Crews who build power lines in the hills keep asking us for something that carries a crate or a coil of wire up to a site with no road. A helicopter is too dear, and battery drones spend the day on the charger. I want a hydrogen fuel cell quadcopter with a cargo hook: 40 kg on the hook, and 25 minutes of hover at that load on one fill, plus enough battery to land if the gas stops. Plan on 24 kW of fuel cells and a 52 V supply, because the crews' chargers are 52 V. Ready to fly but without its load it may weigh 109.9 kg, so that we stay under 150 kg in the air. Full thrust should be at least 1.5 times the loaded weight, for gusts.

It lives outdoors, from -20 to 40 °C, IP55. The pads are 3.6 m square. Folded, it has to fit 1.5 x 1.5 m on a truck bed and stand no higher than 1.1 m. Two people open and fold it by hand, without tools, and it must refuse to start with an arm loose. Their filling rigs deliver 45 MPa, and they want to fill it without taking the cylinders off. The load hangs on a 10 mm rope and may swing 25 degrees any way.

We'll build 60 a year, and one may cost us 110,000 euros to build, with its share of the tooling. We have the usual light-aircraft workshop: welding, composites, sheet metal, machining, wiring and paint. Outside we can buy castings, mouldings, extrusions, forgings, printed parts, rubber goods and circuit boards.

The designer's answer:

**What 150 kg in the air asks for**

At 149.9 kg each of four rotors lifts 149.9 x 9.81 / 4 = 368 N. The power depends on the disc area, so I choose the rotor first. The pad allows two diameters and a gap within 3.6 m. Rotors of 1.2 m would fold easily, but hover power goes with one over the diameter. A rotor of 1.76 m would fill the pad and leave no room for a landing beside the mark. I take a bought 62 inch folding propeller, 1,574 mm across as mounted, with its axes 1,648 apart. The tips clear each other by 74 mm and the open aircraft is 3.22 m wide.

On 1.95 m² the ideal power is 3.23 kW a rotor. With a figure of merit of 0.72 and a drive efficiency of 0.85, the four take 21.1 kW. At 1.2 m they would take 27.7 kW, more than the fuel cells give.

**Four stacks, and a battery that stays full**

24 kW gross becomes 23.1 kW behind the converters. Less 1.1 kW for fans and 0.1 kW for electronics, 21.9 kW remain for the rotors. Two stacks of 12 kW would mean fewer valves and boards, but a fault in one would leave the battery about 10 kW to supply. With four of 6 kW it supplies about 5 kW, so there is time to fly back.

Each stack has 120 cells of 99 x 196 mm with coated titanium foil plates, which weigh less than stainless ones. Air cooling saves a radiator and a pump. Two 140 W fans on each stack should move 700 m³/h, which carries off the 5.7 kW of heat at a rise of about 24 K.

Two 12 L cylinders at 45 MPa hold 0.69 kg of hydrogen, about 11.9 kWh as electricity. The 14-cell, 2.1 kWh battery covers peaks and the landing.

**Keeping the load under the centre**

One large cylinder would have to hang where the rope swings. So two cylinders hang outboard, 764 mm apart, under two modules of two stacks each. The battery slides in under the tail, and the sling hangs 50 mm ahead of the middle, close to the estimated centre of mass. A load then hardly changes the trim.

A fork and a knuckle let the sling swing 30 degrees about two axes. The joints have no stop there, since a stop would bend the only load path.

A cylinder grows as it is filled. Its band screws therefore draw through coil springs, set from 17.5 to 14.5 mm, so that the bands neither yield when it is full nor hang loose when it is empty.

**Arms that fold like a pinwheel**

Arms that fold downward would meet modules and cylinders at the front. They fold level instead, all clockwise, on vertical pins: 133 degrees on the right, seen from the front, and 121 on the left. All four outer arms are one assembly; they differ in the propeller's hand, in the side from which the stow pin enters, and in a printed blade strap on the front ones. The first arm waits at 90 degrees until the last has passed it.

Full thrust is estimated at 650 N. At 655 mm from the hinge that is 426 N m, less about 40 for the arm's own weight. The joint's faces are 78 mm high, so pin and latch together must pull 390 / 0.039 = 10 kN, 5 kN each. An eccentric lever with 3 mm throw draws an M8 link to 5 kN and stands 8 degrees past dead centre. A spring plunger locks it shut, so the latch does not rely on preload alone. Plain bolts would need tools.

A Hall sensor in the fixed half sees a magnet in the lever. It reports a clamped arm, not merely an open one.

The rear stub carries 650 x 0.905 = 588 N m where it leaves the frame. A 63.5 x 1.6 tube in 6061-T6 sees 125 MPa there, against a yield of about 276. Its fatigue life in gusts has still to be worked out. Hinge halves and levers are 7075-T6; pins and link parts are hardened stainless steel.

**Turning the rotors**

A geared motor would be smaller, but adds a gearbox to each arm. I use direct outrunners of 33 N m lasting and 60 N m peak. Hover at 150 kg needs 4.5 kW at 152 rad/s, or 29.5 N m. Full thrust needs an estimated 52 N m. Two 6005 bearings carry the shaft, and a nut holds it against lift.

Each blade turns on a steel sleeve seated in yoke and clamp plate, so its pull does not go through the screw. For transport the blades fold inboard over a holder, which swings under the arm for flight. Straps keep them there, since hinge friction alone could let a blade swing into someone: a printed bow on each front holder, and on each rear one a red woven strap from the kit, drawn through the holder's opening and over both blades. It comes off before the blades are opened. The rotors are parked straight: 5 degrees askew, the blades would stand 38 mm aside at the holder, where the bow leaves about 10.

**A frame the cost allows**

Two plates, 4.76 and 3.04 mm thick and 76 mm apart, take the arms' bending as push and pull. Carbon plates would be lighter, but each of the many threads would need an insert. Laser-cut 7075 is tapped directly, and the cost aim settles it.

**Making sixty**

Hinges, nodes and mounts are milled from block; tubes are sawn and drilled. Valve pods, motor mount caps and fan ducts come to 240 of each a year, so they are moulded, with draft and even walls. The nose cover is moulded too, though at 60 a year its tool pays back slowest. Most other plastic pieces are printed in PA12, which needs no tool and allows undercuts. Housings are bent sheet.

**Current, leads and gas**

Hover draws about 420 A. Two copper bars of 32 x 6.35 mm carry it at 2.1 A/mm² or less between their screw holes, in a sealed box between the plates, with a 200 A fuse for each arm. Power leads run inside the arm tubes and are coiled beyond each hinge to give slack for folding.

Each cylinder has its own regulator, closed at rest, and a fill port. The gas reaches each stack through a manifold and an inlet valve that is also closed at rest. The stop button drops the contactor and the converters and shuts the cylinder valves.

**Building and servicing it**

The bottom plate comes first, with sling fork, walls, rails, bus bars and board. Landing gear, arm stubs and finished modules follow, then top plate and covers. The outer arms are pinned on next, then cylinders, sling and battery. The battery comes out after two thumb screws; the cylinders stay on for filling.

**Check against the brief**

- 40 kg on the hook: the sling is laid out for 981 N, 2.5 times the load, as is usual for cargo under helicopters; 1.25 times, or 490 N, would fall short of full thrust, which alone pulls 392 x 1.68 = 659 N. At 981 N the 6 mm fork pin bends under 490 N x 7.95 mm = 3.9 N m, which makes 184 MPa; even soft stainless steel yields only at about 205. Each sling is proof-loaded with 981 N before it flies. Lifting the load is to be tested.
- 109.9 kg without load: missed. The pieces alone come to that; cables, rope and gas add about 8 kg. Take-off is then about 158 kg, or 32 kg of load within 150. I see no cheap way to shed 8 kg: will you take 32 kg on the hook, or 158 in the air once the motors are proven for it?
- 25 minutes of hover: to be tested. At 158 kg the rotors need 22.8 kW, so the battery adds 0.9 kW and the gas lasts about 30 minutes. Some three minutes of battery are left for landing. That is at 15 °C and sea level: at 40 °C the rotors need about 23.8 kW, and hill sites ask more, so the greatest height for each load has to be worked out.
- 24 kW and 52 V: met, with 4 x 6 kW and a 14-cell battery.
- Thrust 1.5 times the weight: about 1.68 at 158 kg, to be tested. Even 1.5 takes about 1,820 rpm, or 43 V before losses, and the bus may sink to 42 V: the lowest voltage for flight must be set.
- 3.6 m pad: met, 3.22 m.
- Folded size: met, about 1.26 x 1.31 m and 0.975 m high.
- Opening by hand: met in the layout; the lever's force, an estimated 75 N at 5 kN and more once the link is set higher, is to be tested.
- No start with a loose arm: each latch has a sensor; the interlock itself is to be tested.
- 45 MPa, filled in place: met, with cylinders and regulators rated for 45 MPa and a fill port on each. Filled to that at -20 °C, they would reach about 56 MPa at 40 °C, so a table of filling pressures by temperature must be drawn up.
- 25 degrees of swing: met. The load cell's lead is tied up along the front of the sling rod, since it would come against a cylinder if it hung free at the side. From its last tie to the bottom plate it has about 255 mm for the 241 that a swing of 25 degrees asks at most, and at 30 degrees to the side its plug clears the converter by about 6 mm. The joints allow 30 on each axis; at 25 aft the rope still clears the rear brace by about 45 mm, but at 30 it would touch it.
- -20 to 40 °C and IP55: to be tested, and IP55 is missed at the stacks as drawn. Bus bars and board are sealed, but the stacks breathe through filter mats, and the gaps of the fan guards (6.4 mm), of the exhaust louvres and between the converters' fins (5.6 mm) let in the 1 mm wire that IP5X keeps out. They need fine mesh, with the airflow worked out anew. The model has no heater either; how stacks and battery start in frost is still to be settled.
- 110,000 euros: not costed; that has to be done before release. Aluminium plates, one arm assembly used four times and printed pieces serve it.

Some weak spots stay open. The front rotors carry about 6 % more than their share, which at 158 kg uses all 33 N m of lasting torque. Before any load is flown, a test stand must show at 40 °C what torque the propeller asks and the motor can sustain: even 150 kg needs 29.5 x 1.06 = 31.3 N m, only 5 % below the limit. Until it proves the full 33 N m, take-off must stay within 150 kg. The latch preload has no reserve at full thrust, so the lower edge of the joint may part slightly. The link must be set above 5 kN, by a reserve still to be worked out from the joint's stiffness; the lever then needs more than 75 N. The reserve must cover frost too: from 20 to -20 °C the aluminium shrinks about 0.035 mm more than the 68 mm of steel link in it, which slackens the latch. One rear converter lead bends at about 23 mm radius, which is too tight for a 9 mm lead; it must be rerouted in a wider bend.

The model that follows still has the link at 5 kN; the latch, the motors' test at 40 °C, the other open points above and your answer on weight hold up its release.

design.py (build123d, millimetres) builds the pieces and their assembly, and ends with product, the parts list, where each made piece names the folder of its shop programs. Its other words: bodies: what moves as one, the first standing still; joins: how the copies of a body hold; joints: a tree, each at 0 in the pose drawn; stops: copies that meet at the end of a range; cables: drawn only; order: each copy with the way it comes from, and how far; show: about six seconds of the product at work; beside: lies by the product; limbs: a latch, tab or flap that bends as part of its piece; carries: the load of its use; yearly: how many are made in a year; spec: the ratings, loads, sizes and flows of such a product; drives: what moves each axis; tools: tool points with their payload; balances: it walks, flies, swims or balances; tolerances: datums, sizes and fits that matter, by piece. Part 1 of 5:

FILE: design.py
"""Hydrogen fuel cell quadcopter for 40 kg on the hook: four folding arms, four air-cooled stacks, two cylinders."""
import functools
import math
from collections import defaultdict

from build123d import *


# ---- layout; the nose points to -y
ROTOR_XY = 824                      # rotor axes from the middle, both ways
ARM_Z = 785                         # arm axes above the floor
FRONT_ANGLE, REAR_ANGLE = 40, 48    # arms off the cross axis
FRONT_REACH, REAR_REACH = 845, 905  # rotor axis to the mouth of its node
HINGE_REACH = 655                   # rotor axis to the stop faces of its hinge
TUBE_D, STUB_WALL, TUBE_WALL = 63.5, 1.6, 1.5
TUBE_SEAT, CLAMP_SEAT = 63.9, 63.6  # bores that take an arm tube: bonded, with room for its tolerance and the glue; slit and clamped
CLEAR = {3: 3.4, 4: 4.5, 5: 5.5, 6: 6.6, 8: 9}
PITCH = {3: 0.5, 4: 0.7, 5: 0.8, 6: 1, 8: 1.25, 10: 1, 20: 1.5}
CORE = {3: 2.5, 4: 3.3, 5: 4.2, 6: 5, 8: 6.8, 10: 9}
PILOT, PILOT_CLEAR = 3.3, 4.7       # for 4.2 screws that form their thread in plastics

# ---- centre frame
FRAME_H = 76
BOTTOM_T, TOP_T, WALL_T = 4.76, 3.04, 9.53
DECK, ROOF = ARM_Z - FRAME_H / 2, ARM_Z + FRAME_H / 2   # inner faces of the two plates
BELLY, TOP = DECK - BOTTOM_T, ROOF + TOP_T              # their outer faces
WALL_SCREWS, WALL_TAP = (-40, 40), 14
WALLS = [(100, -330), (146, -70), (110, 172)]           # middles of the right-hand walls
NODE_L, NODE_SNOUT, NODE_W, NODE_TAP = 100, 35, 74, 13
NODE_SCREWS = [(x, y) for x in (-46, -89) for y in (-28, 28)]
NODE_DOWELS, DOWEL_D, DOWEL_HOLE, DOWEL_IN, SNOUT_D = [(-56.5, 28), (-78, -28)], 6, 6.1, 9, 69
NODE_BOLT_X, CROSS_BOLT_Z, CROSS_BOLT_SEAT, SPOT_FACE_D = -67, (-12, 12), 33.5, 10.5
STUB_IN_NODE, STUB_IN_ROOT, TUBE_IN_SLEEVE = 90, 66, 90
CLIP_D, CLIP_T, CLIP_W, CLIP_REACH, CLIP_Y = 18, 1.4, 12, 16, 12   # the P-clip for the leads that cross a rear node
BUNG_T, BUNG_SQUEEZE, LEAD_Y = 5, 1, 11   # an arm's two power leads lie LEAD_Y beside its axis

# ---- arm hinge; x runs outward from the stop faces
HINGE_W, HINGE_H, HINGE_BEVEL = 74, 78, (24, 15)
ROOT_L, ROOT_BLOCK, COLLAR_D, SLEEVE_L, CABLE_BORE = 72, 40, 74, 120, 59
ROOT_BOLT_X, SLEEVE_BOLT_X, SLEEVE_WINDOWS, TUBE_PIN_HOLE = -62, 108, (35, 78), 5.2
GUIDE_L, GUIDE_BORE = 29, 50        # the smooth guide for the leads in the sleeve's mouth
PIN_X, PIN_Y, PIN_D, KNUCKLE_R = -12, -49.5, 12, 12
TONGUE_H, EAR_GAP, EAR_H = 26, 28.3, 44
BUSH_D, BUSH_FLANGE, BUSH_L = 14, 20, 9
FOLD = 133                          # where the ears' heel meets the root
HEEL, HEEL_L = -PIN_Y - HINGE_W / 2, 24
STOP_X, STOP_Z, STOP_HEAD_D, STOP_HEAD_H = -36, (19, -19), 7, 4   # two screw heads stop the left arms earlier, clear of their neighbours
STOP_EDGE = (STOP_X + STOP_HEAD_D / 2 - PIN_X, HEEL - STOP_HEAD_H)
FOLD_LEFT = round(FOLD + 90 - math.degrees(math.atan2(STOP_EDGE[1], STOP_EDGE[0]) - math.acos(HEEL / math.hypot(*STOP_EDGE))), 1)
LINK_X, LINK_Y, LINK_SLOT = 30, 51, 8.6
BARREL_D, BARREL_L, LUG_R, LUG_FILLET = 14, 30, 12, 6
SADDLE_X, SADDLE_R, LUG_Y, LUG_FACE = -22, 20, 60, -23
LINER_T, LINER_W, LINER_ARC = 0.91, 10.5, 36   # two PTFE-coated strips line the saddle
CAM_R, CAM_THROW, CAM_PAST = 13, 3, 8   # the cam stands CAM_PAST degrees past its dead centre
CAM_X = SADDLE_X - CAM_R - CAM_THROW * math.cos(math.radians(CAM_PAST))
LEVER_SWING, LINK_SWING, LINK_FREE = 90, 90, 30
ROD_ENDS, ROD_THREAD_L, ROD_PITCHES = (-41, LINK_X + 3.5), 15, (1, PITCH[8])   # the lever's end first
ROD_COLLAR, ROD_COLLAR_D, TOMMY_D = (4, 12), 13, 4
HANDLE_T, HANDLE_FROM, HANDLE_WEB, LEVER_SLOT_END, LEVER_BORE, LEVER_BUSH_L = 18, 30, 4, 12, 16, 10
SHELF_TOP, SHELF_Y = -BARREL_L / 2 - 0.3, 83   # a shelf under the closed lever carries its safety catch
CATCH_AT, CATCH_D, CATCH_HOLE, CATCH_STROKE, CATCH_THREAD = (-12, 73), 5, 5.3, 5, 7.5
SENSOR_AT, MAGNET_AT, MAGNET_SEAT, SENSOR_L, STOP_TAP = (-6, 55.5), (-6, 64.5), 6.1, 15, 7
SENSOR_IN = 9.5                     # the latch sensor's chip stands level with the lever's magnet
SENSOR_FOOT = -EAR_H / 2 + SENSOR_IN - SENSOR_L
STOW_R, STOW_ANGLE = 19, -18        # a second plunger, in an ear, holds the folded arm

# ---- outer arm; x runs outward from the rotor axis
TUBE_END = 30
MOUNT_FROM, MOUNT_TO, MOUNT_TOP, MOUNT_FLANGE = -46, 34, 58, 5
MOUNT_R, MOUNT_KEEL, MOUNT_SLIT, MOUNT_NECK, MOUNT_LUG = 35, 44, 4.5, 31, 12
MOUNT_DOWEL, MOUNT_RIB, NUT_FLOOR = (-40, 0, 42), 6, 35   # a dowel through the rib sets the rotor upright
MOUNT_CLAMP_X, MOUNT_CLAMP_Z, MOUNT_CLAMP_SEAT, NUT_ROOM = (-32, 16), -37.5, 9, 52
NUT_DRAIN_Z, NUT_DRAIN_L = NUT_FLOOR + 2, 7   # rain that comes down the hollow shaft leaves the nut's room under the cap
MOTOR_SCREWS = [(x, y) for x in (-26, 26) for y in (-45, 45)]
CAP_SCREWS, CAP_FLOOR, CAP_SLOT_W, CAP_SLOT_Z = [(MOUNT_TO, y, 42) for y in (-21, 21)], 3, 10, 8
ESC_X, ESC_SIZE, ESC_Y, ESC_TOP = -203, (146, 32, 80), -54, 32
ESC_SCREWS = [(x, y) for x in (-60, 60) for y in (ESC_Y - 7, ESC_Y + 7)]
ESC_BANDS, BAND_LUG_Z, RING_R, RING_SLIT, RING_FILLET = (-50, 50), -40, CLAMP_SEAT / 2 + 3.5, 4.2, 4.2
ESC_CLAMP_W, ESC_PLATE_T, ESC_PLATE_Y, HOLDER_W = 14, 6.35, -31, 25
ARM_HOLE, PHASE_X = 32, -84
CLAMP_LUG = (-15, 7)
HOLDER_X, PRONG_Y, PRONG_Z, STRAP_TOP, STRAP_T, STRAP_W = -435, 88, 140, 190, 5, 20
STRAP_IN, STRAP_PLAY, BARB, BARB_Z, TINE_W, TINE_L, TINE_BEND = 24, 0.4, 0.7, 119, 3, 25, 1.6
HOLDER_SWING, TOOTH_ARC, TOOTH_L, COLLAR_W = 180, 24, 3, 9   # for flight a holder is swung down under its arm, between two collars

# ---- motor
BASE_D, BASE_T, BASE_TAP, PILOT_D, PILOT_L = 162, 2.5, 13, 56, 10
STATOR_D, STATOR_BORE, STATOR_Z, STATOR_H, SLOTS = 156, 118, 12, 36, 36
BASE_VENTS, BELL_VENTS = (71, 13), (61, 28)   # circle radius, hole diameter
BEARING_BORE, BEARING_D, BEARING_W, BEARING_Z = 25, 47, 12, (-4, 28)   # 6005
CIRCLIP_GROOVE, CIRCLIP_W, CIRCLIP_T = 49.5, 1.85, 1.75                # DIN 472
BELL_D, BELL_BORE, BELL_MOUTH, BELL_FLOOR, BELL_WEB = 172, 168, 8, 52, 2
HUB_D, HUB_STEP_D, HUB_STEP_Z, SPIGOT_D = 52, 80, 59, 20
SHAFT_FLANGE_T, SHAFT_END, NUT_RING_T = 7, -20, 3
DISC_D, DISC_T, DISC_TOP, DISC_SCREWS = 182, 5, 68, [(-34, 0), (34, 0)]
CLAMP_SCREWS = [(20 * math.cos(math.radians(a)), 20 * math.sin(math.radians(a))) for a in (45, 135, 225, 315)]
YOKE_Z, YOKE_T, YOKE_GAP, CLAMP_T, YOKE_BLOCK, YOKE_BORE = 68.2, 9, 16, 6.35, (42, 50.4), 27
PIVOT_Y, PIVOT_D, ROOT_R, ROOT_T, WASHER_T, PIVOT_DRAW, PIVOT_SEAT = 45, 12, 19, 14, 1, 0.05, 3
BLADE_Z = YOKE_Z + YOKE_T + YOKE_GAP / 2
BLADE_L, TOE_IN, CONING = 742, 2, 3
BLADE_ROWS = [  # from the pivot: chord, thickness, pitch, sweep, how far it has become an aerofoil
    (22, 35, 13, 0, 0, 0), (50, 44, 13, 4, 0, 0.2), (85, 72, 13, 13, 0, 0.7), (125, 108, 12, 19, 0, 1), (170, 118, 11, 19, 0, 1),
    (240, 115, 10, 18, 0, 1), (330, 107, 9, 16, 0, 1), (430, 95, 8, 14.5, 0, 1), (530, 82, 6.5, 13, 0, 1), (620, 70, 5.5, 12, 0, 1),
    (685, 61, 4.5, 11, 0, 1), (718, 55, 4, 10.5, -1, 1), (734, 44, 3, 10, -4, 1), (BLADE_L, 24, 2, 10, -9, 1)]

# ---- landing gear
LEG_D, LEG_WALL, LEG_SEAT, LEG_LEAN = 38.1, 1.2, 38.5, 23
BRACE_D, BRACE_WALL, SOCKET_BORE, FOOT_BORE = 31.75, 1.2, 32, 26
FRONT_LEG, REAR_LEG = (147, -401, -39), (150, 210, 12)   # top of the right leg, and the way it leans
FOOT_R, FOOT_L, FOOT_SEAT = 23, 68, 30
SOCKET_BLOCK, SOCKET_L, SOCKET_SEAT, SOCKET_D, SOCKET_BOLT, SOCKET_TAP = 20, 50, 16, 47, 37, 11
SOCKET_SCREWS = [(x, y) for x in (-23, 12) for y in (-24, 24)]
FRONT_BRACE_Z, REAR_BRACE_Z = 318, 138
TEE_L, TEE_ARM, TEE_SEAT, TEE_BOLT = 110, 62, 30, 46
TEE_GRIP, PRINT_PLAY = BRACE_D + 9, 0.4

# ---- fuel cell modules
MODULE_X, MODULE_Y, MODULE_Z, MODULE_L = 270, -125, 525, 540
STACK_H, STACK_W, END_T, COLLECTOR_T = 200, 100, 14, 0.61
GASKET_T, GASKET_GAP = 1.5, 1.25    # free, and as the tie bolts squeeze it
FOAM_W, FOAM_T, PROBE_Z, PROBE_L = 15, 12, 10, 60
CELLS, CELLS_L, CELL_W, CELL_H = 120, 232, STACK_W - 1, 196
STACK_L = CELLS_L + 2 * (END_T + GASKET_GAP + COLLECTOR_T)
STACK_Y = (MODULE_L - STACK_L) / 2
END_Y = (STACK_L - END_T) / 2
TIE_BOLTS = [(x, z) for x in (-43, 43) for z in (-68, 0, 68)]
TIE_L, TIE_THREAD, TIE_SLEEVE, TIE_RELIEF = 260, 14, 6, 4   # the sleeved shank runs on into a relief in the blind end plate
TIE_SINK, PORT_D, PORT_Z, SEAL_HOLE, SEAL_RING = 9.6, 6, (56, -78), 17, (11.5, 2.5)   # O-rings seal the ports from end plate to cell block
SPRINGS_D, SPRINGS_H, STACK_FLOAT = 12.5, 4.4, 1.5   # disc springs keep 1.3 kN in each tie bolt; the blind end slides STACK_FLOAT each way
RAIL_X, RAIL_W, RAIL_T = (-24, 24), 62, 6.35
PORT_STATIONS, BLIND_STATIONS = [[s * (STACK_Y + e) for s in (-1, 1)] for e in (END_Y, -END_Y)]
BRACKET_Y, CRADLE_Y = (-205, 145), (-205, -30)
WALL_SCREW_SPOTS = [(x, z) for x in (-36, 36) for z in (-88, 88)]
DUCT_SCREW_Z, DUCT_L, DUCT_DEPTH, DUCT_T, DUCT_BOSS, DUCT_BOSS_D = (-40, 40), 240, 26, 2, 13, 10
FAN_SIZE, FAN_DEPTH, FAN_HOLES, FAN_Y, FAN_Z, GUARD_T = 120, 38, 105, (-61, 61), 36, 1.6
CONVERTER_SIZE, CONVERTER_Z, CONVERTER_SCREWS = (40, 196, 64), -62, [(y, z) for y in (-106, 106) for z in (-22, 22)]
CONVERTER_FINS, CONVERTER_BEVEL = 16, (14, 8)   # the bevel on its lower edge clears the swinging sling rod
SKIN_T, SKIN_R, SKIN_IN, SKIN_OUT, SKIN_BEVEL = 0.76, 3, -50, 66, 18
SKIN_H = STACK_H / 2 + RAIL_T       # inner half height of the housing
GUIDE_SHOULDER, FILTER_SIZE, LOUVRE_DEPTH, LOUVRE_ANGLE = 8, (226, 142, 3), 14, 55
END_WALL_T, GROMMET_HOLE, CLINCH_HOLE, CLINCH_POST = 1.52, 12, 5.4, (4.2, 8)
POD_TOP, POD_BOTTOM, POD_WIDTHS, POD_DEPTH, POD_SCREWS = 74, -128, (92, 48), 42, [(-29, 58), (29, 58), (-17.5, -75), (17.5, -75)]
POD_WALL, POD_FLOOR, POD_DRAFT, POD_SOCKET_Z, POD_LEAD_X, DRAIN_Z = 2, 3, 0.015, 27, 12, 14
POD_RIBS = [(28, 30), (-4, 26), (-36, 22), (-100, 16)]   # across its face: height, length
POD_PAD, INSERT_D, POD_LEAD_HOLE, INLET_L = 4.4, 4, 12, 56
WALL_FILLET, ROOT_FILLET = 1, 0.6   # inside mouldings: between walls, and at the roots of bosses and flanges
TAB_X, TAB_Z, TAB_W, TAB_L, TAB_HOLE, TAB_BEND = 51, -36, 22, 34, 26, 1   # the tab is bent to lie along the cells, away from the end plate
TERMINAL_X, TERMINAL_GROOVE = 42, TAB_W + 5.2   # floor and width of the two grooves along the cells in which the terminal blocks sit
LEAD_HOLES, CONNECTOR_SCREWS, LUG_T = [(58, TAB_Z), (58, -TAB_Z), (58, 0)], [(-26, 0), (26, 0)], 2.5
STACK_BOARD, STACK_BOARD_Z, STACK_BOARD_HOLES = (52, 84), -7, [(x, y) for x in (-22, 22) for y in (-38, 38)]
STACK_SOCKETS = {"harness": (15, 18), "inlet": (-15, 18), "purge": (-10, -34), "probe": (10, -34)}
BOARD_T, STANDOFF_H = 1.6, 6
BRACKET_T, BRACKET_SCREWS, BRACKET_POST = 12.7, (124, 158), 68
CRADLE_T, CRADLE_WEB, CRADLE_TURN, CRADLE_EAR = 15.88, 7, 40, 20
CYLINDER_X, CYLINDER_Z, CYLINDER_NOSE, CYLINDER_D, CYLINDER_L, CYLINDER_WALL = 382, 275, -505, 200, 590, 13
PAD_T, PAD_W, BAND_T, BAND_W, BAND_GAP = 2, 44, 1.21, 28, 3
BAND_R = CYLINDER_D / 2 + PAD_T
BAND_SCREW = BAND_R + 10
BAND_SPRING_WIRE, BAND_SPRING_D, BAND_SPRING_COILS = 1.6, 9, 4.5
BAND_SPRING_FREE, BAND_SPRING_L = 17.5, 14.5   # the screw is set to this fitted length on the empty cylinder

# ---- battery, electrics and sling
BATTERY_SIZE, BATTERY_Y, BATTERY_RAIL_T, BATTERY_RAIL_L, BATTERY_RAIL_Y = (150, 330, 186), 240, 1.9, 250, 200
BATTERY_RAIL_R = 2.5
BATTERY_DROP = 192                  # belly to the ledges that carry it
BATTERY_SCREWS = [(90, y) for y in (125, 200, 275)]
BATTERY_LOCK = (308, 640)
# The two bus bars lie in line, plus behind and minus before the middle of the power box; their rows count from there
POWER_Y, POWER_BOX, BOX_WALL, LID_T, SEAL_T = -70, (148, 228, 44), 2, 4, 3
LID_GASKET_T, LID_GAP, LID_STOP_D, FOAM_GRIP = 3, 2, 6.5, 0.8   # closed-cell EPDM foam: free, and as squeezed when the lid lies on its stop collars
BAR_W, BAR_T, BAR_ENDS, BAR_POSTS, POST_H = 32, 6.35, (3, 110), (10, 103), 19.05
BATTERY_ROW, ARM_ROWS, STACK_ROWS, LUG_X, FUSE_SPAN = 27, {-1: 46, 1: 76}, {-1: 61, 1: 91}, 9, 30
LEAD_Z, LID_SCREWS = POST_H + BAR_T + 4.5, [(x, y) for x in (-69, 69) for y in (-109, 0, 109)]
MAIN_BOARD, MAIN_BOARD_Y, MAIN_BOARD_HOLES = (118, 106), -246, [(x, y) for x in (-55, 55) for y in (-49, 49)]
BOARD_BOX, BOARD_LID_SCREWS = (126, 114, 28), [(x, y) for x in (-65, 65) for y in (-42, 42)]
MAIN_SOCKETS = {"supply": (-41, 46, 5), "coil": (-27, 47, 4), "stop": (-14, 47, 4), "radio": (2, 47, 4), "load": (16, 47, 6), "leak": (28, 47, 3), "autopilot": (0, -47, 6),   # x, y, the cable's diameter
                **{("tank", sx): (sx * 52, 33, 4) for sx in (-1, 1)}, **{("latch", sx, sy): (sx * (32 + 6 * sy), -47, 3) for sx in (-1, 1) for sy in (-1, 1)},
                **{(kind, sx, sy): (sx * 53, y + sy * step, d) for kind, y, step, d in (("rotor", 13, 6, 4), ("stack", -22, 7, 5)) for sx in (-1, 1) for sy in (-1, 1)}}
AUTOPILOT_Y, AUTOPILOT_SCREWS = -344, [(x, y) for x in (-36, 36) for y in (-22, 22)]
CONTACTOR_Y, CONTACTOR_SCREWS = 172, [(-35, 0), (35, 0)]
FUSE_AT, FUSE_SCREWS = (60, 178), [(0, -22), (0, 22)]
LEAK_Y, LEAK_SCREWS = -142, [(-22, 0), (22, 0)]
PLUG_Y, PLUG_SCREWS = BATTERY_Y - BATTERY_SIZE[1] / 2 - 15, [(-58, 0), (58, 0)]
POLE_X, POLE_DROP, POLE_D, POLE_L = 13, 36, 10.3, 24
MANIFOLD_Y, MANIFOLD_SIZE, MANIFOLD_OUTLETS, MANIFOLD_SCREWS = -215, (130, 30, 20), (-39, -13, 13, 39), (-52, 52)
GALLERY_Y, MANIFOLD_SCREW_Y = -4, 9
SLING_Y, SLING_DROP, KNUCKLE_L, SLING_ROD_L, SLING_SWING = -50, 62, 30, 295, 30
SLING_SCREWS = [(x, y) for x in (-17, 17) for y in (-8, 8)]
SLING_ROD_D, SLING_ROD_TAP = 14.287, 18
SLING_PIN, SLING_EYE, FORK_W, FORK_GAP, KNUCKLE_W, KNUCKLE_T, KNUCKLE_GAP, EYE_L, EYE_OUT = 6, 8, 29.8, 17, 19.8, 15, 10.5, 35, 20
PLUG_AT, PLUG_D, PLUG_L = (17, 0, 48), 18, 56   # the M12 plug in the load cell's lead, from the top of the swivel; it lies along the front of the rod
SLING_HANG = (SLING_EYE - SLING_PIN) / 2   # each eye hangs loosely on its pin
BOX_Y, BOX_W, BOX_SCREWS = -417, 224, [(x, y) for x in (-58, 58) for y in (-405, -380)]
GRILLE_TOP, GRILLE_LOW, GRILLE_T, TRIM_T, BOX_FLOOR = (-438, 736), (-469, 689), 0.91, 1.9, 644
GRILLE_SCREWS, RADAR_SCREWS = [(x, y) for x in (-101, 101) for y in (-17, 17)], [(-70, -438), (70, -438)]
CAMERA_Y, CAMERA_SCREWS = -408, [(-20, 0), (20, 0)]

# ---- covers. A row: y, height of the crown, then corners (x, z) down the right side
COVER_WALL, COVER_FILLET = 2.5, 1.3
NOSE_ROWS = [
    (-445, 840, (62, 838), (71, 833), (122, 827), (136, 810), (139, 750)),
    (-390, 856, (65, 854), (75, 848), (127, 840), (142, 818), (146, 750)),
    (-335, 867, (68, 865), (79, 857), (133, 848), (150, 827), (154, 750)),
    (-280, 874, (72, 873), (85, 863), (143, 852), (170, 832), (174, 750)),
    (-225, 877, (75, 878), (90, 866), (154, 851), (188, 832), (192, 750)),
    (-170, 878, (77, 880), (93, 866), (162, 850), (194, 831), (198, 750)),
    (-95, 878, (77, 880), (93, 866), (168, 849), (198, 830), (202, 750)),
    (-20, 878, (77, 880), (93, 866), (172, 847), (200, 828), (204, 750))]
NOSE_FRONT = [(748, -434, -404), (822, -431, -398), (896, -381, -358)]   # z, y of the middle, y of the corners
WING_END, WING_HEM = -28, 815
NOSE_BAND, NOSE_BAND_DEPTH, EAR_X, EAR_TOP = (46, 805), 1.5, 79, 889
BACK_ROWS = [
    (-150, 884, (70, 883), (78, 880), (106, 861), (120, 846), (122, 815)),
    (-70, 886, (74, 885), (83, 882), (112, 863), (125, 846), (127, 815)),
    (10, 886, (80, 885), (89, 882), (117, 863), (131, 845), (133, 815)),
    (90, 884, (82, 883), (91, 880), (120, 862), (136, 843), (138, 815)),
    (170, 877, (74, 875), (84, 872), (115, 858), (136, 840), (138, 815)),
    (260, 864, (60, 862), (72, 860), (100, 852), (124, 835), (126, 815))]
SEAM_Y, SEAM_GAP, WELL_Z, ANTENNA_Y, DRAIN_D = 95, 0.6, 874, -3, 5
NOSE_POSTS, DRIVER_HOLE = [(sx * x, y) for sx in (-1, 1) for x, y in ((84, -376), (148, -197))], 9
TOP_TABS, REAR_TABS = [(sx * x, y) for sx in (-1, 1) for x, y in ((133, -72), (141, 35))], [(sx * x, y) for sx in (-1, 1) for x, y in ((145, 172), (50, 262))]
COVER_CLEAR = 3.6                   # ISO 273 coarse, for M3 through the printed covers
PANEL_Y, PANEL_SIZE, PANEL_TOP, PANEL_SCREWS = -181, (108, 92), 868, [(-42, 0), (42, 0)]
ANTENNA_SCREWS = [(-26, 0), (26, 0)]

X, Y, Z = Vector(1, 0, 0), Vector(0, 1, 0), Vector(0, 0, 1)
UP, DOWN = (Align.CENTER, Align.CENTER, Align.MIN), (Align.CENTER, Align.CENTER, Align.MAX)


def sin(angle):
    return math.sin(math.radians(angle))


def cos(angle):
    return math.cos(math.radians(angle))


def polar(r, angle, about=(0, 0)):
    return about[0] + r * cos(angle), about[1] + r * sin(angle)


def at(point, way=Z):
    """A place whose z axis points along way."""
    return Location(Plane(Vector(point), z_dir=Vector(way)))


def level(spots, z):
    return [(x, y, z) for x, y in spots]


def side(y):
    """The plane for (x, z) sketches at y; it looks toward -y."""
    return Plane.XZ.offset(-y)


def outline(corners, plane=Plane.XY):
    """A face through corners (u, v) or (u, v, radius)."""
    if sum(a[0] * b[1] - a[1] * b[0] for a, b in zip(corners, [*corners[1:], corners[0]])) < 0:
        corners = corners[::-1]
    with BuildSketch() as sketch:
        Polygon(*[c[:2] for c in corners], align=None)
        for c in corners:
            if len(c) > 2 and c[2]:
                fillet(sketch.vertices().sort_by_distance((c[0], c[1], 0))[0], c[2])
    return plane * sketch.sketch


def both_sides(half):
    """Corners of a right half, followed by their mirror images."""
    return [*half, *[(-c[0], *c[1:]) for c in half[::-1] if c[0]]]


def window(u0, u1, v0, v1, radius, plane=Plane.XY):
    return outline([(u0, v0, radius), (u1, v0, radius), (u1, v1, radius), (u0, v1, radius)], plane)


def bent_strip(line, thickness, radius, plane):
    """The section of sheet that is bent along the middle line, with radius inside each bend."""
    points, sides = [Vector(*p) for p in line], ([], [])
    ways = [(b - a).normalized() for a, b in zip(points, points[1:])]
    for k, p in enumerate(points):
        a, b = ways[max(k - 1, 0)], ways[min(k, len(ways) - 1)]
        turn, out = a.cross(b).Z, Z.cross(a + b) / (1 + a.dot(b)) * thickness / 2
        for corners, hand in zip(sides, (1, -1)):
            q = p + out * hand
            corners.append((q.X, q.Y, (radius if turn * hand > 0 else radius + thickness) if abs(turn) > 1e-6 else 0))
    return outline(sides[0] + sides[1][::-1], plane)


def turned(profile):
    """The half section (r, z) of a round piece, to be revolved about z."""
    return outline(profile, Plane.XZ)


def drill(spots, way, d, depth):
    """Holes that open toward way at spots."""
    with Locations(*[at(p, way) for p in spots]):
        Cylinder(d / 2, depth, align=DOWN, mode=Mode.SUBTRACT)


def tap(spots, way, size, depth):
    """Blind threads, with the core drilled three pitches deeper."""
    drill(spots, way, size, depth)
    drill(spots, way, CORE[size], depth + 3 * PITCH[size])


def post(spots, way, d, height):
    with Locations(*[at(p, way) for p in spots]):
        Cylinder(d / 2, height, align=UP)


def taper(spots, way, d, height, draft=0.6, mode=Mode.ADD):
    """Moulded posts or pins, d across at spots, that widen toward way."""
    with Locations(*[at(p, way) for p in spots]):
        Cone(d / 2, d / 2 + height * sin(draft), height, align=UP, mode=mode)


def block(x0, x1, y0, y1, z0, z1, mode=Mode.ADD):
    with Locations((x0, y0, z0)):
        Box(x1 - x0, y1 - y0, z1 - z0, align=Align.MIN, mode=mode)


def mirrored(shape, about):
    with BuildPart() as part:
        add(shape)
        mirror(about=about, mode=Mode.REPLACE)
    return part.part


def arm_frame(sx, sy):
    """Origin where the rotor axis meets the arm's, x outward."""
    angle = REAR_ANGLE if sy > 0 else FRONT_ANGLE
    return Location((sx * ROTOR_XY, sy * ROTOR_XY, ARM_Z), (0, 0, math.degrees(math.atan2(sy * sin(angle), sx * cos(angle)))))


def node_frame(sx, sy):
    return arm_frame(sx, sy) * Pos(-(REAR_REACH if sy > 0 else FRONT_REACH), 0, 0)


def leg_frame(sx, leg):
    """Origin at the top of a leg, x the way it leans."""
    return Location((sx * leg[0], leg[1], BELLY), (0, 0, leg[2] if sx > 0 else 180 - leg[2]))


def point(frame, p):
    return (frame * Pos(*p)).position


def toward(frame, way):
    return point(frame, way) - frame.position


def leg_point(sx, leg, z):
    return point(leg_frame(sx, leg), ((BELLY - z) * sin(LEG_LEAN) / cos(LEG_LEAN), 0, z - BELLY))


def plan(frames, spots):
    """Where spots (x, y) of each frame lie in the aircraft's plan."""
    return [tuple(point(f, (*s, 0)))[:2] for f in frames for s in spots]


def moved(spots, y):
    return [(u, v + y) for u, v in spots]


CORNERS = [(sx, sy) for sx in (-1, 1) for sy in (-1, 1)]
NODE_HOLES = plan([node_frame(*c) for c in CORNERS], NODE_SCREWS)
DOWEL_HOLES = plan([node_frame(*c) for c in CORNERS], NODE_DOWELS)
CLIP_HOLES = [plan([node_frame(sx, 1)], [(NODE_BOLT_X, sx * (CLIP_Y + CLIP_REACH))])[0] for sx in (-1, 1)]
WALL_HOLES = [(sx * x, y + s) for sx in (-1, 1) for x, y in WALLS for s in WALL_SCREWS]
LEG_HOLES = plan([leg_frame(sx, leg) for sx in (-1, 1) for leg in (FRONT_LEG, REAR_LEG)], SOCKET_SCREWS)
BRACKET_HOLES = [(sx * x, MODULE_Y + y) for sx in (-1, 1) for x in BRACKET_SCREWS for y in BRACKET_Y]
BATTERY_HOLES = [(sx * x, y) for sx in (-1, 1) for x, y in BATTERY_SCREWS]
POST_HOLES = [(0, POWER_Y + pole * y) for pole in (-1, 1) for y in BAR_POSTS]
FUSE_POSTS = [(sx * (LUG_X + FUSE_SPAN), POWER_Y + ARM_ROWS[sy]) for sx, sy in CORNERS]
FUSE_HOLES = [(FUSE_AT[0] + x, FUSE_AT[1] + y) for x, y in FUSE_SCREWS]
MANIFOLD_HOLES = [(x, MANIFOLD_Y + MANIFOLD_SCREW_Y) for x in MANIFOLD_SCREWS]
LEG_SPAN = (BELLY - FOOT_R) / cos(LEG_LEAN)
LEG_L = LEG_SPAN - SOCKET_SEAT - FOOT_SEAT
SKID_WAY = leg_point(1, REAR_LEG, FOOT_R) - leg_point(1, FRONT_LEG, FOOT_R)
SKID_L = round(SKID_WAY.length - 2 * FOOT_SEAT - 1)
BRACE_L = [2 * (leg_point(1, leg, z).X - TEE_SEAT) - 1 for leg, z in ((FRONT_LEG, FRONT_BRACE_Z), (REAR_LEG, REAR_BRACE_Z))]
STUB_L = [reach - HINGE_REACH + STUB_IN_NODE - (ROOT_L - STUB_IN_ROOT) for reach in (FRONT_REACH, REAR_REACH)]
COVER_HOLES = TOP_TABS + REAR_TABS + moved(PANEL_SCREWS, PANEL_Y)
TOP_TAPS = COVER_HOLES + moved(LEAK_SCREWS, LEAK_Y)
BOTTOM_CLEAR = {6: NODE_HOLES + LEG_HOLES + BRACKET_HOLES + moved(SLING_SCREWS, SLING_Y), 5: WALL_HOLES + moved(PLUG_SCREWS, PLUG_Y)}
BOTTOM_TAPS = {5: BATTERY_HOLES + POST_HOLES + FUSE_POSTS + MANIFOLD_HOLES + moved(CONTACTOR_SCREWS, CONTACTOR_Y), 4: BOX_SCREWS + moved(AUTOPILOT_SCREWS, AUTOPILOT_Y),
               3: moved(MAIN_BOARD_HOLES, MAIN_BOARD_Y) + moved(CAMERA_SCREWS, CAMERA_Y) + FUSE_HOLES}


# ================================================================ covers
def blended(corners, plane):
    """A face through corners (u, v, blend): a parabola takes each corner off, beginning blend away from it."""
    points, ends = [Vector(c[0], c[1]) for c in corners], []
    for k, (p, c) in enumerate(zip(points, corners)):
        ends.append([p + (q - p).normalized() * c[2] for q in (points[k - 1], points[(k + 1) % len(points)])])
    edges = []
    for p, (a, b), (c, _) in zip(points, ends, [*ends[1:], ends[0]]):
        edges += [Edge.make_bezier(a, p, b)] * (a != b) + [Edge.make_line(b, c)]
    return plane * Face(Wire(edges))


def hull(rows, wall=0.0):
    """The smooth body through a cover's rows; with wall, the room inside it."""
    sections = []
    for y, crown, ridge, foot, shoulder, crease, hem in rows:
        half = [(0, crown - wall, 45), (ridge[0] - wall / 3, ridge[1] - wall, 3), (foot[0] - wall / 3, foot[1] - wall * 1.1, 3),
                (shoulder[0] - wall / 2, shoulder[1] - wall, 5), (crease[0] - wall, crease[1] - wall / 2, 6), (hem[0] - wall, hem[1] - wall, 0)]
        sections.append(blended(both_sides(half), side(y)))
    return Solid.make_loft([s.outer_wire() for s in sections])


def nose_ear(x, wall):
    """One of the two ears beside the switch panel."""
    with BuildPart() as ear:
        loft([window(x - 7 - 0.37 * drop + 1.1 * wall, x + 7 + 0.37 * drop - 1.1 * wall, -212 - 1.4 * drop + 1.7 * wall, -198 + 0.07 * drop - wall, 4 + 0.11 * drop - wall, Plane.XY.offset(EAR_TOP - drop))
              for drop in (27 + 3 * wall, wall)])
        if wall:
            fillet(ear.edges().group_by(Axis.Z)[-1], COVER_FILLET)
    return ear.part


def nose_hull(wall=0.0):
    """The nose's hull, cut by the three facets of its front."""
    plans = [blended(both_sides([(61, mid + wall * 1.2, 3), (70, mid + 7 + wall * 1.2, 3), (128, corner + wall * 1.3, 5), (230, corner + 130 + wall * 1.6, 0), (230, 0, 0)]),
                     Plane.XY.offset(z - wall * (z < 800))) for z, mid, corner in NOSE_FRONT]
    with BuildPart() as body:
        add(hull(NOSE_ROWS, wall))
        split(bisect_by=Plane((0, WING_END - wall, WING_HEM), x_dir=X, z_dir=(0, 1, sin(2))), keep=Keep.BOTTOM)
        if wall:
            fillet(body.faces().sort_by(Axis.Y)[-1].edges().sort_by(Axis.Z)[1:], COVER_FILLET)
        loft(plans, ruled=True, mode=Mode.INTERSECT)
        if wall:  # the brow, where the front meets roof and sides
            fillet([e for e in body.edges(Select.NEW) if e.center().Z > NOSE_FRONT[0][0] + wall and e.center().Y < NOSE_FRONT[-1][2]], WALL_FILLET)
        for x in (-EAR_X, EAR_X):
            add(nose_ear(x, wall))
            if not wall:
                fillet(body.edges(Select.NEW), COVER_FILLET)
    return body.part


def nose_band(reach):
    """What is sunk into the nose over the camera, out to reach before it."""
    (z0, y0, _), (z1, y1, _) = NOSE_FRONT[:2]
    floor = Plane((0, y0 + NOSE_BAND_DEPTH, z0), x_dir=X, z_dir=(0, z0 - z1, y1 - y0))
    with BuildPart() as band:
        loft([window(-NOSE_BAND[0] - out, NOSE_BAND[0] + out, 22 - out, NOSE_BAND[1] - z0 + out, 4 + out, floor.offset(way)) for way, out in ((0, 0), (reach, reach * sin(3)))])
    return band.part


@functools.cache
def nose_room():
    """All that lies under the nose's skin."""
    with BuildPart() as room:
        add(nose_hull(COVER_WALL))
        taper(level(NOSE_POSTS, TOP), Z, 8.4, 40, mode=Mode.SUBTRACT)
        fillet(room.edges(Select.NEW), COVER_FILLET)
        for spot, depth in zip(NOSE_POSTS, (20.5, 24) * 2):
            taper([(*spot, TOP + depth)], -Z, PILOT - 0.3, depth)
        # open toward the top cover, between the wings; core and cavity shut on each other along this edge, which leans 4 degrees
        loft([outline(both_sides([(58 - d, -231 + d, 3), (60 - d, -194 + d), (102 + d / 3, -194 + d, 6), (112 + d / 6, -202 + 1.15 * d, 8), (143 - d, -190 + 0.7 * d, 10), (157 - d, -52, 6), (157 - d, -d)]), Plane.XY.offset(z))
              for z, d in ((740, -8.5), (896, 2.4))])
        # the hem: lowest at the two teeth of the nose, highest under the wings
        extrude(outline([(-500, 730), (-500, 760), (-424, 762), (-410, 775, 10), (-310, 781), (-262, WING_HEM), (40, WING_HEM), (40, 730)], Plane.YZ), 260, both=True)
        extrude(outline(both_sides([(47.5, 730), (45, 776, 3)]), side(-415)), 30)
        for sx in (-1, 1):  # arches over the arm nodes
            extrude(node_frame(sx, -1) * outline(both_sides([(47.5, -50), (42.5, 43, 36)]), Plane.YZ.offset(-45)), 90)
    return room.part


def make_nose_cover():
    with BuildPart() as cover:
        add(nose_hull())
        add(nose_band(5), mode=Mode.SUBTRACT)
        add(nose_room(), mode=Mode.SUBTRACT)
    return cover.part


WELL = [(0, -80), (58, -80, 8), (74, -42, 20), (79, 58, 10), (50, 122, 10), (0, 126)]
TOP_PLAN = [(150, -160), (150, SEAM_Y), (76, SEAM_Y), (57, 135), (0, 139)]


def back_body(wall=0.0):
    """Top cover and rear cover as one body, with the well for the antenna."""
    well = [(x + wall * (x > 0), y + math.copysign(wall, y), *r) for x, y, *r in WELL[1:-1]]
    with BuildPart() as body:
        add(hull(BACK_ROWS, wall))
        extrude(outline([(-146 + wall, 800), (-146 + wall, 846 - wall / 2), (-100 + wall / 2, 886 - wall), (-80, 900), (215, 900), (246 - wall, 858 - wall / 2, 10), (255 - wall, 800)], Plane.YZ), 150, both=True, mode=Mode.INTERSECT)
        extrude(outline(both_sides([(145, -160), (145 - wall, 195, 20), (100 - wall / 2, 250 - wall, 20), (0, 262 - wall)]), Plane.XY.offset(800)), 100, mode=Mode.INTERSECT)
        extrude(outline(both_sides(well), Plane.XY.offset(WELL_Z - wall)), 30, mode=Mode.SUBTRACT)
    return body.part


def back_room():
    with BuildPart() as room:
        add(back_body(COVER_WALL))
        for sx in (-1, 1):  # the walls of the well's two drains
            drill([(sx * 125, ANTENNA_Y, WELL_Z + 1.5)], X * sx, DRAIN_D + 4, 50)
    return room.part


@functools.cache
def back_shell():
    with BuildPart() as shell:
        add(back_body())
        add(back_room(), mode=Mode.SUBTRACT)
        hem = [(-160, 790), (-160, TOP + 1), (50, TOP + 1), (56, TOP + 13, 4), (114, TOP + 13, 4), (120, TOP + 1), (270, TOP + 1), (270, 790)]
        extrude(outline(hem, Plane.YZ), 150, both=True, mode=Mode.SUBTRACT)  # raised over the cables and the rear nodes' screws
    return shell.part


def cover_lugs(spots):
    """Lugs at the hem, screwed to the top plate."""
    with BuildSketch(Plane.XY.offset(TOP)) as lugs:
        for x, y in spots:
            with Locations(Location((x, y, 0), (0, 0, 90 if abs(x) < 100 else 0 if x > 0 else 180))):
                with Locations((-3, 0)):
                    RectangleRounded(20, 16, 3)
                Circle(COVER_CLEAR / 2, mode=Mode.SUBTRACT)
    return lugs.sketch


def make_top_cover():
    with BuildPart() as cover:
        add(back_shell())
        extrude(outline(both_sides(TOP_PLAN), Plane.XY.offset(800)), 100, mode=Mode.INTERSECT)
        extrude(window(-57, 57, -170, PANEL_Y + PANEL_SIZE[1] / 2 + 3, 4, Plane.XY.offset(800)), 100, mode=Mode.SUBTRACT)
        with Locations((0, ANTENNA_Y, WELL_Z - 1)):  # the low dish round the antenna
            Cone(66, 56, 5, align=UP)
        drill([(0, ANTENNA_Y, WELL_Z + 5)], Z, 88, 5)
        drill([(0, ANTENNA_Y, WELL_Z)], Z, 12, 5)
        for sx in (-1, 1):  # dish and well drain to both sides
            drill([(sx * 125, ANTENNA_Y, WELL_Z + 1.5)], X * sx, DRAIN_D, 54)
            block(*sorted((sx * 40, sx * 68)), ANTENNA_Y - 2, ANTENNA_Y + 2, WELL_Z, WELL_Z + 5, Mode.SUBTRACT)
        drill(level(moved(ANTENNA_SCREWS, ANTENNA_Y), WELL_Z), Z, CLEAR[4], 5)
        extrude(cover_lugs(TOP_TABS), 4)
    return cover.part


def make_antenna_gasket():
    with BuildPart() as gasket:
        Cylinder(41, GASKET_T, align=UP)
        drill([(0, 0, GASKET_T)], Z, 12, GASKET_T)
        drill(level(ANTENNA_SCREWS, GASKET_T), Z, CLEAR[4], GASKET_T)
    return gasket.part


def make_rear_cover():
    with BuildPart() as cover:
        add(back_shell())
        extrude(outline(both_sides([(x + SEAM_GAP * (x > 0), y + SEAM_GAP) for x, y in TOP_PLAN]), Plane.XY.offset(800)), 100, mode=Mode.SUBTRACT)
        extrude(cover_lugs(REAR_TABS), 4)
    return cover.part


def make_switch_panel():
    """The dark box between the ears; the stop button stands guarded in its well."""
    w, l, h = PANEL_SIZE[0] / 2, PANEL_SIZE[1] / 2, PANEL_TOP - TOP
    with BuildPart() as panel:
        extrude(window(-w, w, -l, l, 5), h)
        fillet(panel.edges().group_by(Axis.Z)[-1], 3)
        extrude(window(-w + 2.5, w - 2.5, -l + 2.5, l - 2.5, 3), h - 2.5, mode=Mode.SUBTRACT)
        extrude(window(-34, 34, -30, 26, 6, Plane.XY.offset(h - 18)), 17)
        extrude(window(-31.5, 31.5, -27.5, 23.5, 4, Plane.XY.offset(h - 15)), 20, mode=Mode.SUBTRACT)
        post([(0, -29, h - 13.5)], -Y, DRAIN_D + 4, l - 30)
        drill([(0, -l, h - 13.5)], -Y, DRAIN_D, l - 24)  # the well drains forward
        drill([(0, -2, h - 15)], Z, 16.3, 4)
        post(level(PANEL_SCREWS, 0), Z, 13, h - 1)
        drill(level(PANEL_SCREWS, h), Z, 9, h - 4)
        drill(level(PANEL_SCREWS, 4), Z, COVER_CLEAR, 5)
    return panel.part


# ================================================================ blades
def aerofoil(r, chord, thickness, pitch, sweep, share):
    """The blade's section r from its pivot; the leading edge lies toward +y."""
    points = []
    for k in range(14):
        c, s = cos(k * 360 / 14), sin(k * 360 / 14)
        u, v = chord / 2 * c + sweep, thickness / 2 * s * (1 + 0.7 * share * c) / (1 + 0.17 * share) + 0.03 * share * chord * (s * s - 0.5)
        points.append((r, u * cos(pitch) - v * sin(pitch), u * sin(pitch) + v * cos(pitch) + (r - BLADE_ROWS[0][0]) * sin(CONING)))
    return Face(Wire([Edge.make_spline(points, periodic=True, parameters=list(range(15)))]))


@functools.cache
def make_left_blade():
    """For a rotor that turns anticlockwise, seen from above."""
    with BuildPart() as blade:
        with BuildSketch(Plane.XY.offset(-ROOT_T / 2)):
            Circle(ROOT_R)
            Rectangle(30, 2 * ROOT_R, align=(Align.MIN, Align.CENTER))
        extrude(amount=ROOT_T)
        chamfer(blade.edges().filter_by(Plane.XY), 1.5)
        loft([aerofoil(*row) for row in BLADE_ROWS])
        drill([(0, 0, ROOT_T)], Z, PIVOT_D, 2 * ROOT_T)
    return blade.part


def make_right_blade():
    return mirrored(make_left_blade(), Plane.XZ)

# ================================================================ centre frame
def make_bottom_plate():
    edge = [(122, -424, 10), (152, -448, 8), (194, -397, 8), (170, -365, 15), (170, -305, 10), (178, -228, 10), (158, -200, 20), (158, -10, 15), (172, 5, 8),
            (172, 38, 15), (228, 100, 8), (185, 142, 12), (192, 182, 8), (177, 252, 8), (118, 252, 10), (100, 286, 6), (72, 286, 6), (56, 246, 10)]
    windows = [[(80, -172), (134, -172), (134, -84), (80, -84)], [(80, -62), (134, -62), (134, 0), (110, 8), (110, 36), (132, 58), (110, 100), (80, 100)],
               [(50, -362), (86, -362), (86, -314), (50, -314)], [(114, -312), (156, -312), (156, -290), (114, -284)], [(8, 84), (68, 84), (68, 140), (8, 140)],
               [(68, -412), (98, -412), (98, -388), (68, -388)]]
    with BuildPart() as plate:
        extrude(outline(both_sides(edge)), BOTTOM_T)
        for corners in windows:  # cable ways and lightening; the floor of both boxes is closed
            for sx in (-1, 1):
                extrude(outline([(sx * x, y, 7) for x, y in corners]), BOTTOM_T, mode=Mode.SUBTRACT)
        for way in [(-24, 24, PLUG_Y - 11, PLUG_Y + 11), (-50, 50, 202, 230), (-26, 26, -374, -316)]:
            extrude(window(*way, 9), BOTTOM_T, mode=Mode.SUBTRACT)
        for size, spots in BOTTOM_CLEAR.items():
            drill(level(spots, BOTTOM_T), Z, CLEAR[size], BOTTOM_T)
        for size, spots in BOTTOM_TAPS.items():
            drill(level(spots, BOTTOM_T), Z, size, BOTTOM_T)
        drill(level(DOWEL_HOLES, BOTTOM_T), Z, DOWEL_HOLE, BOTTOM_T)
        drill(level(NOSE_POSTS, BOTTOM_T), Z, DRIVER_HOLE, BOTTOM_T)
        drill(level(plan([node_frame(*c) for c in CORNERS], [(NODE_BOLT_X, 0)]), BOTTOM_T), Z, 32, BOTTOM_T)  # the nodes drain here
    return plate.part


def make_top_plate():
    edge = [(112, -386, 8), (112, -304, 10), (130, -292, 4), (176, -234, 6), (156, -205, 15), (156, 25, 20), (226, 100, 6), (156, 163, 10), (156, 186, 10), (110, 244, 20), (64, 273, 10)]
    with BuildPart() as plate:
        extrude(outline(both_sides(edge)), TOP_T)
        for way in [(-76, 76, -373, -250), (-28, 28, -212, -156), (-112, 112, -120, 85), (-86, 86, 140, 246)]:
            extrude(window(*way, 14), TOP_T, mode=Mode.SUBTRACT)
        drill([(x, MAIN_BOARD_Y + y, TOP_T) for x, y in BOARD_LID_SCREWS if y > 0] + [(x, POWER_Y + y, TOP_T) for x, y in LID_SCREWS if y < 0], Z, 9, TOP_T)  # a driver reaches both lids
        drill(level(DOWEL_HOLES, TOP_T), Z, DOWEL_HOLE, TOP_T)
        drill(level(NODE_HOLES, TOP_T), Z, CLEAR[6], TOP_T)
        drill(level(WALL_HOLES + CLIP_HOLES, TOP_T), Z, CLEAR[5], TOP_T)
        drill(level(NOSE_POSTS, TOP_T), Z, PILOT_CLEAR, TOP_T)
        drill(level(TOP_TAPS, TOP_T), Z, 3, TOP_T)
    return plate.part


def make_frame_wall():
    w, h = WALL_SCREWS[1] + 5, FRAME_H / 2
    with BuildPart() as wall:
        extrude(window(-w, w, -h, h, 2), WALL_T)
        extrude(window(10 - w, w - 10, 7 - h, h - 7, 10), WALL_T, mode=Mode.SUBTRACT)
        for way in (Y, -Y):
            tap([(x, way.Y * h, WALL_T / 2) for x in WALL_SCREWS], way, 5, WALL_TAP)
    return wall.part


def cross_bolt_holes(x, width):
    """Two M5 bolts across a bonded tube: clear in the near wall, tapped in the far one."""
    drill([(x, -width / 2, z) for z in CROSS_BOLT_Z], -Y, SPOT_FACE_D, width / 2 - CROSS_BOLT_SEAT)
    drill([(x, -width / 2, z) for z in CROSS_BOLT_Z], -Y, CLEAR[5], width / 2)
    drill([(x, width / 2, z) for z in CROSS_BOLT_Z], Y, 5, width / 2)


def tube_seat(x, way, depth, length):
    """The bore for an arm tube, with its lead-in, and the cable way behind its shoulder."""
    drill([(x, 0, 0)], way, TUBE_SEAT, depth)
    drill([(x, 0, 0)], way, CABLE_BORE, length)
    lead_in((x, 0, 0), way, TUBE_SEAT)


def lead_in(spot, way, d, size=0.5):
    with Locations(at(spot, way)):
        Cone(d / 2, d / 2 + size, size, align=DOWN, mode=Mode.SUBTRACT)


def make_arm_node():
    with BuildPart() as node:
        block(-NODE_L, -NODE_SNOUT, -NODE_W / 2, NODE_W / 2, -FRAME_H / 2, FRAME_H / 2)
        post([(-NODE_SNOUT, 0, 0)], X, SNOUT_D, NODE_SNOUT)
        tube_seat(0, X, STUB_IN_NODE, NODE_L)
        extrude(window(-90, -41, -21, 21, 7), FRAME_H, both=True, mode=Mode.SUBTRACT)
        for way in (Z, -Z):
            tap(level(NODE_SCREWS, way.Z * FRAME_H / 2), way, 6, NODE_TAP)
            drill(level(NODE_DOWELS, way.Z * FRAME_H / 2), way, DOWEL_D - 0.02, DOWEL_IN + 2)
            drill(level(NODE_DOWELS, way.Z * FRAME_H / 2), way, DOWEL_D - 0.3, DOWEL_IN + 3)
        tap([(NODE_BOLT_X, s * (CLIP_Y + CLIP_REACH), FRAME_H / 2) for s in (-1, 1)], Z, 5, 8)  # for a cable clip, right or left
        cross_bolt_holes(NODE_BOLT_X, NODE_W)
    return node.part


def make_cable_bung():  # one in each end of a stub grips the arm's three cables, clear of the cross bolts
    with BuildPart() as bung:
        Cylinder((CABLE_BORE + BUNG_SQUEEZE) / 2, BUNG_T, align=UP)
        drill([(0, y, BUNG_T) for y in (-LEAD_Y, LEAD_Y)], Z, 8.5, BUNG_T)
        drill([(0, 0, BUNG_T)], Z, 3.7, BUNG_T)
    return bung.part


def tube(d, wall, length):
    """Stock tube along x, from 0."""
    post([(0, 0, 0)], X, d, length)
    drill([(length, 0, 0)], X, d - 2 * wall, length)


def stub_bolts(length):
    return STUB_IN_NODE + NODE_BOLT_X, length - STUB_IN_ROOT + ROOT_L + ROOT_BOLT_X


def stub(length):
    with BuildPart() as part:
        tube(TUBE_D, STUB_WALL, length)
        drill([(x, -TUBE_D, z) for x in stub_bolts(length) for z in CROSS_BOLT_Z], -Y, CLEAR[5], 2 * TUBE_D)
    return part.part


def make_front_stub():
    return stub(STUB_L[0])


def make_rear_stub():
    return stub(STUB_L[1])


# ================================================================ arm hinge and latch
def hinge_section(x):
    w, h, (by, bz) = HINGE_W / 2, HINGE_H / 2, HINGE_BEVEL
    return outline(both_sides([(w - by, -h, 14), (w, bz - h), (w, h - bz), (w - by, h, 14)]), Plane.YZ.offset(x))


SADDLE_AT, STOW_AT = (SADDLE_X - SADDLE_R, LINK_Y - CAM_THROW * sin(CAM_PAST)), polar(STOW_R, STOW_ANGLE, (PIN_X, PIN_Y))
STOW_HOLES = {1: polar(STOW_R, STOW_ANGLE - FOLD_LEFT, (PIN_X, PIN_Y)), -1: polar(STOW_R, STOW_ANGLE - FOLD, (PIN_X, PIN_Y))}   # above for a left arm, below for a right one


def make_hinge_root():
    w, rim = HINGE_W / 2, PIN_Y - KNUCKLE_R
    with BuildPart() as root:
        extrude(hinge_section(-ROOT_BLOCK), ROOT_BLOCK)
        post([(-ROOT_L, 0, 0)], X, COLLAR_D - 0.4, ROOT_L - ROOT_BLOCK)
        extrude(outline([(0, 2 - w), (0, rim, 8), (-14, rim, 12), (-27, -69, 7), (-37, -61, 8), (-ROOT_BLOCK, -47, 10), (-ROOT_BLOCK, 2 - w)]), TONGUE_H / 2, both=True)
        lug = [(0, w - 2), (0, LUG_Y, 1), (LUG_FACE, LUG_Y), (LUG_FACE, w, LUG_FILLET), (LUG_FACE - 8, w), (LUG_FACE - 8, w - 2)]
        extrude(outline(lug, Plane.XY.offset(SHELF_TOP)), BARREL_L / 2 - SHELF_TOP)  # the latch's lug
        with BuildSketch(Plane.XY.offset(SHELF_TOP)), Locations(SADDLE_AT):  # the saddle that keeps the cam from slipping out
            Circle(SADDLE_R + LINER_T)
            Rectangle(50, 24, mode=Mode.INTERSECT)
        extrude(amount=BARREL_L / 2 - SHELF_TOP, mode=Mode.SUBTRACT)
        shelf = [(0, w - 2), (0, SHELF_Y, 8), (LUG_FACE, SHELF_Y, 8), *lug[3:]]
        extrude(outline(shelf, Plane.XY.offset(-EAR_H / 2)), SHELF_TOP + EAR_H / 2)
        block(-30, 1, LINK_Y - 4, LUG_Y + 1, -LINK_SLOT / 2, LINK_SLOT / 2, Mode.SUBTRACT)
        tube_seat(-ROOT_L, -X, STUB_IN_ROOT, ROOT_L)
        extrude(window(6 - ROOT_BLOCK, -10, -14, 14, 6), HINGE_H, both=True, mode=Mode.SUBTRACT)
        drill([(PIN_X, PIN_Y, TONGUE_H / 2)], Z, BUSH_D, TONGUE_H)
        for s, hole in STOW_HOLES.items():
            lead_in((PIN_X, PIN_Y, s * TONGUE_H / 2), Z * s, BUSH_D)
            drill([(*hole, s * TONGUE_H / 2)], Z * s, CATCH_HOLE, 6)
        cross_bolt_holes(ROOT_BOLT_X, HINGE_W)
        tap([(STOP_X, -w, z) for z in STOP_Z], -Y, 4, STOP_TAP)
        drill([(*CATCH_AT, SHELF_TOP)], Z, 10, 10)  # M10 x 1
        drill([(*SENSOR_AT, -EAR_H / 2)], -Z, MAGNET_SEAT, SENSOR_IN)
    return root.part


def make_saddle_liner():
    with BuildPart() as liner:
        with BuildSketch():
            Circle(SADDLE_R + LINER_T)
            Circle(SADDLE_R, mode=Mode.SUBTRACT)
            add(outline([(0, 0), polar(40, -LINER_ARC / 2), polar(40, LINER_ARC / 2)]), mode=Mode.INTERSECT)
        extrude(amount=LINER_W)
    return liner.part


def make_cable_guide():  # keeps the leads off the stop faces and the bore's edge
    r, bore = CABLE_BORE / 2 - 0.2, GUIDE_BORE / 2
    return revolved((r, 0), (bore, 0, 4), (bore, 8, 4), (r - 1.5, 16), (r - 1.5, GUIDE_L, 1), (r, GUIDE_L))


def make_hinge_sleeve():
    w, pin, normal = HINGE_W / 2, (PIN_X, PIN_Y), FOLD + 90
    heel = polar(HEEL_L, normal + 90, polar(HEEL, normal, pin))
    back = (PIN_X - KNUCKLE_R, PIN_Y + (HEEL + KNUCKLE_R * cos(normal)) / sin(normal))
    ear = [(0, 2 - w), (0, PIN_Y + KNUCKLE_R), (back[0], PIN_Y + KNUCKLE_R, KNUCKLE_R - 0.1), (*back, 11), (*heel, 3), (44, -w, 12), (54, -w), (54, 2 - w)]
    lug = [(LINK_X + x, *c) for x, *c in both_sides([(LUG_R + 8, w - 2), (LUG_R + 8, w), (LUG_R, w, LUG_FILLET), (LUG_R, LINK_Y + LUG_R, 10)])]
    with BuildPart() as sleeve:
        extrude(hinge_section(0), SLEEVE_L)
        chamfer(sleeve.faces().sort_by(Axis.X)[-1].edges(), 2)
        for z in (-EAR_H / 2, EAR_GAP / 2):
            extrude(outline(ear, Plane.XY.offset(z)), (EAR_H - EAR_GAP) / 2)
        extrude(outline(lug), BARREL_L / 2, both=True)
        extrude(window(10, LINK_X + 4, -LINK_SLOT / 2, LINK_SLOT / 2, LINK_SLOT / 2 - 0.1, side(LINK_Y + 20)), 28, mode=Mode.SUBTRACT)
        tube_seat(SLEEVE_L, X, TUBE_IN_SLEEVE, SLEEVE_L)
        for x in SLEEVE_WINDOWS:  # above and below
            extrude(window(x - 19, x + 19, -15.5, 15.5, 6), HINGE_H, both=True, mode=Mode.SUBTRACT)
        extrude(window(SLEEVE_WINDOWS[1] - 21, SLEEVE_WINDOWS[1] + 21, -19, 19, 6, side(0)), HINGE_W, both=True, mode=Mode.SUBTRACT)  # and in the sides
        drill([(*pin, EAR_H / 2)], Z, PIN_D, EAR_H)
        drill([(LINK_X, LINK_Y, BARREL_L / 2)], Z, BARREL_D, BARREL_L)
        for way in (Z, -Z):
            lead_in((*pin, way.Z * EAR_H / 2), way, PIN_D)
            lead_in((LINK_X, LINK_Y, way.Z * BARREL_L / 2), way, BARREL_D)
        drill([(*STOW_AT, EAR_H / 2)], Z, 10, EAR_H)  # M10 x 1, in both ears
        drill([(SLEEVE_BOLT_X, w, z) for z in CROSS_BOLT_Z], Y, 5, HINGE_W)  # four short screws pin the tube, and leave its bore to the leads
    return sleeve.part


PIN_R, PIN_END, PIN_GROOVE = PIN_D / 2 - 0.015, -EAR_H - 5, (5, -EAR_H - 0.3, -EAR_H - 1.6)   # the groove takes a DIN 6799 clip, size 10
PIN_HEAD, PIN_RELIEF = [(8.5, 3), (9, 2.5), (9, 0)], (PIN_R - 0.2, 0, -1.3)


def grooved(r, groove):
    floor, start, end = groove
    return [(r, start), (floor, start), (floor, end), (r, end)]


def make_hinge_pin():
    with BuildPart() as pin:
        revolve(turned([(0, 3), *PIN_HEAD, *grooved(PIN_R, PIN_RELIEF)[1:], *grooved(PIN_R, PIN_GROOVE), (PIN_R, PIN_END + 0.8), (PIN_R - 0.8, PIN_END), (0, PIN_END)]))
    return pin.part


BARREL_END = [(BARREL_D / 2 - 0.56, BARREL_L / 2), (BARREL_D / 2 - 0.06, BARREL_L / 2 - 0.5)]
ROD_HALVES = [[(3.2, end), (4, end + s * 0.8), (4, collar), (ROD_COLLAR_D / 2 - 0.5, collar), (ROD_COLLAR_D / 2, collar + s * 0.5)] for end, collar, s in zip(ROD_ENDS, ROD_COLLAR, (1, -1))]


def make_link_rod():
    """Fine thread in the lever's barrel, coarse in the sleeve's: a turn of the collar draws the latch 0.25 tighter.
    It is set to 5 kN, some 75 N at the tip of the lever on its PTFE bushes and liners, and thread lock keeps it so.."""
    with BuildPart() as rod:
        revolve(turned([(0, ROD_ENDS[0]), *ROD_HALVES[0], *ROD_HALVES[1][::-1], (0, ROD_ENDS[1])]))
        drill([(ROD_COLLAR_D / 2, 0, sum(ROD_COLLAR) / 2)], X, TOMMY_D, ROD_COLLAR_D)
    return rod.part


def make_latch_barrel():
    with BuildPart() as barrel:
        revolve(turned([(0, BARREL_L / 2), *BARREL_END, *[(r, -z) for r, z in BARREL_END[::-1]], (0, -BARREL_L / 2)]))
        drill([(BARREL_D, 0, 0)], X, 8, 2 * BARREL_D)
    return barrel.part


HANDLE_POCKET = [(15, 36, 3.5), (32, 36, 3.5), (35, 47, 20), (63, 84, 3.3), (57, 89, 3.3), (15, 43, 3.5)]
LEVER_HOLES = [(x - CAM_X, y - LINK_Y) for x, y in (CATCH_AT, MAGNET_AT)]
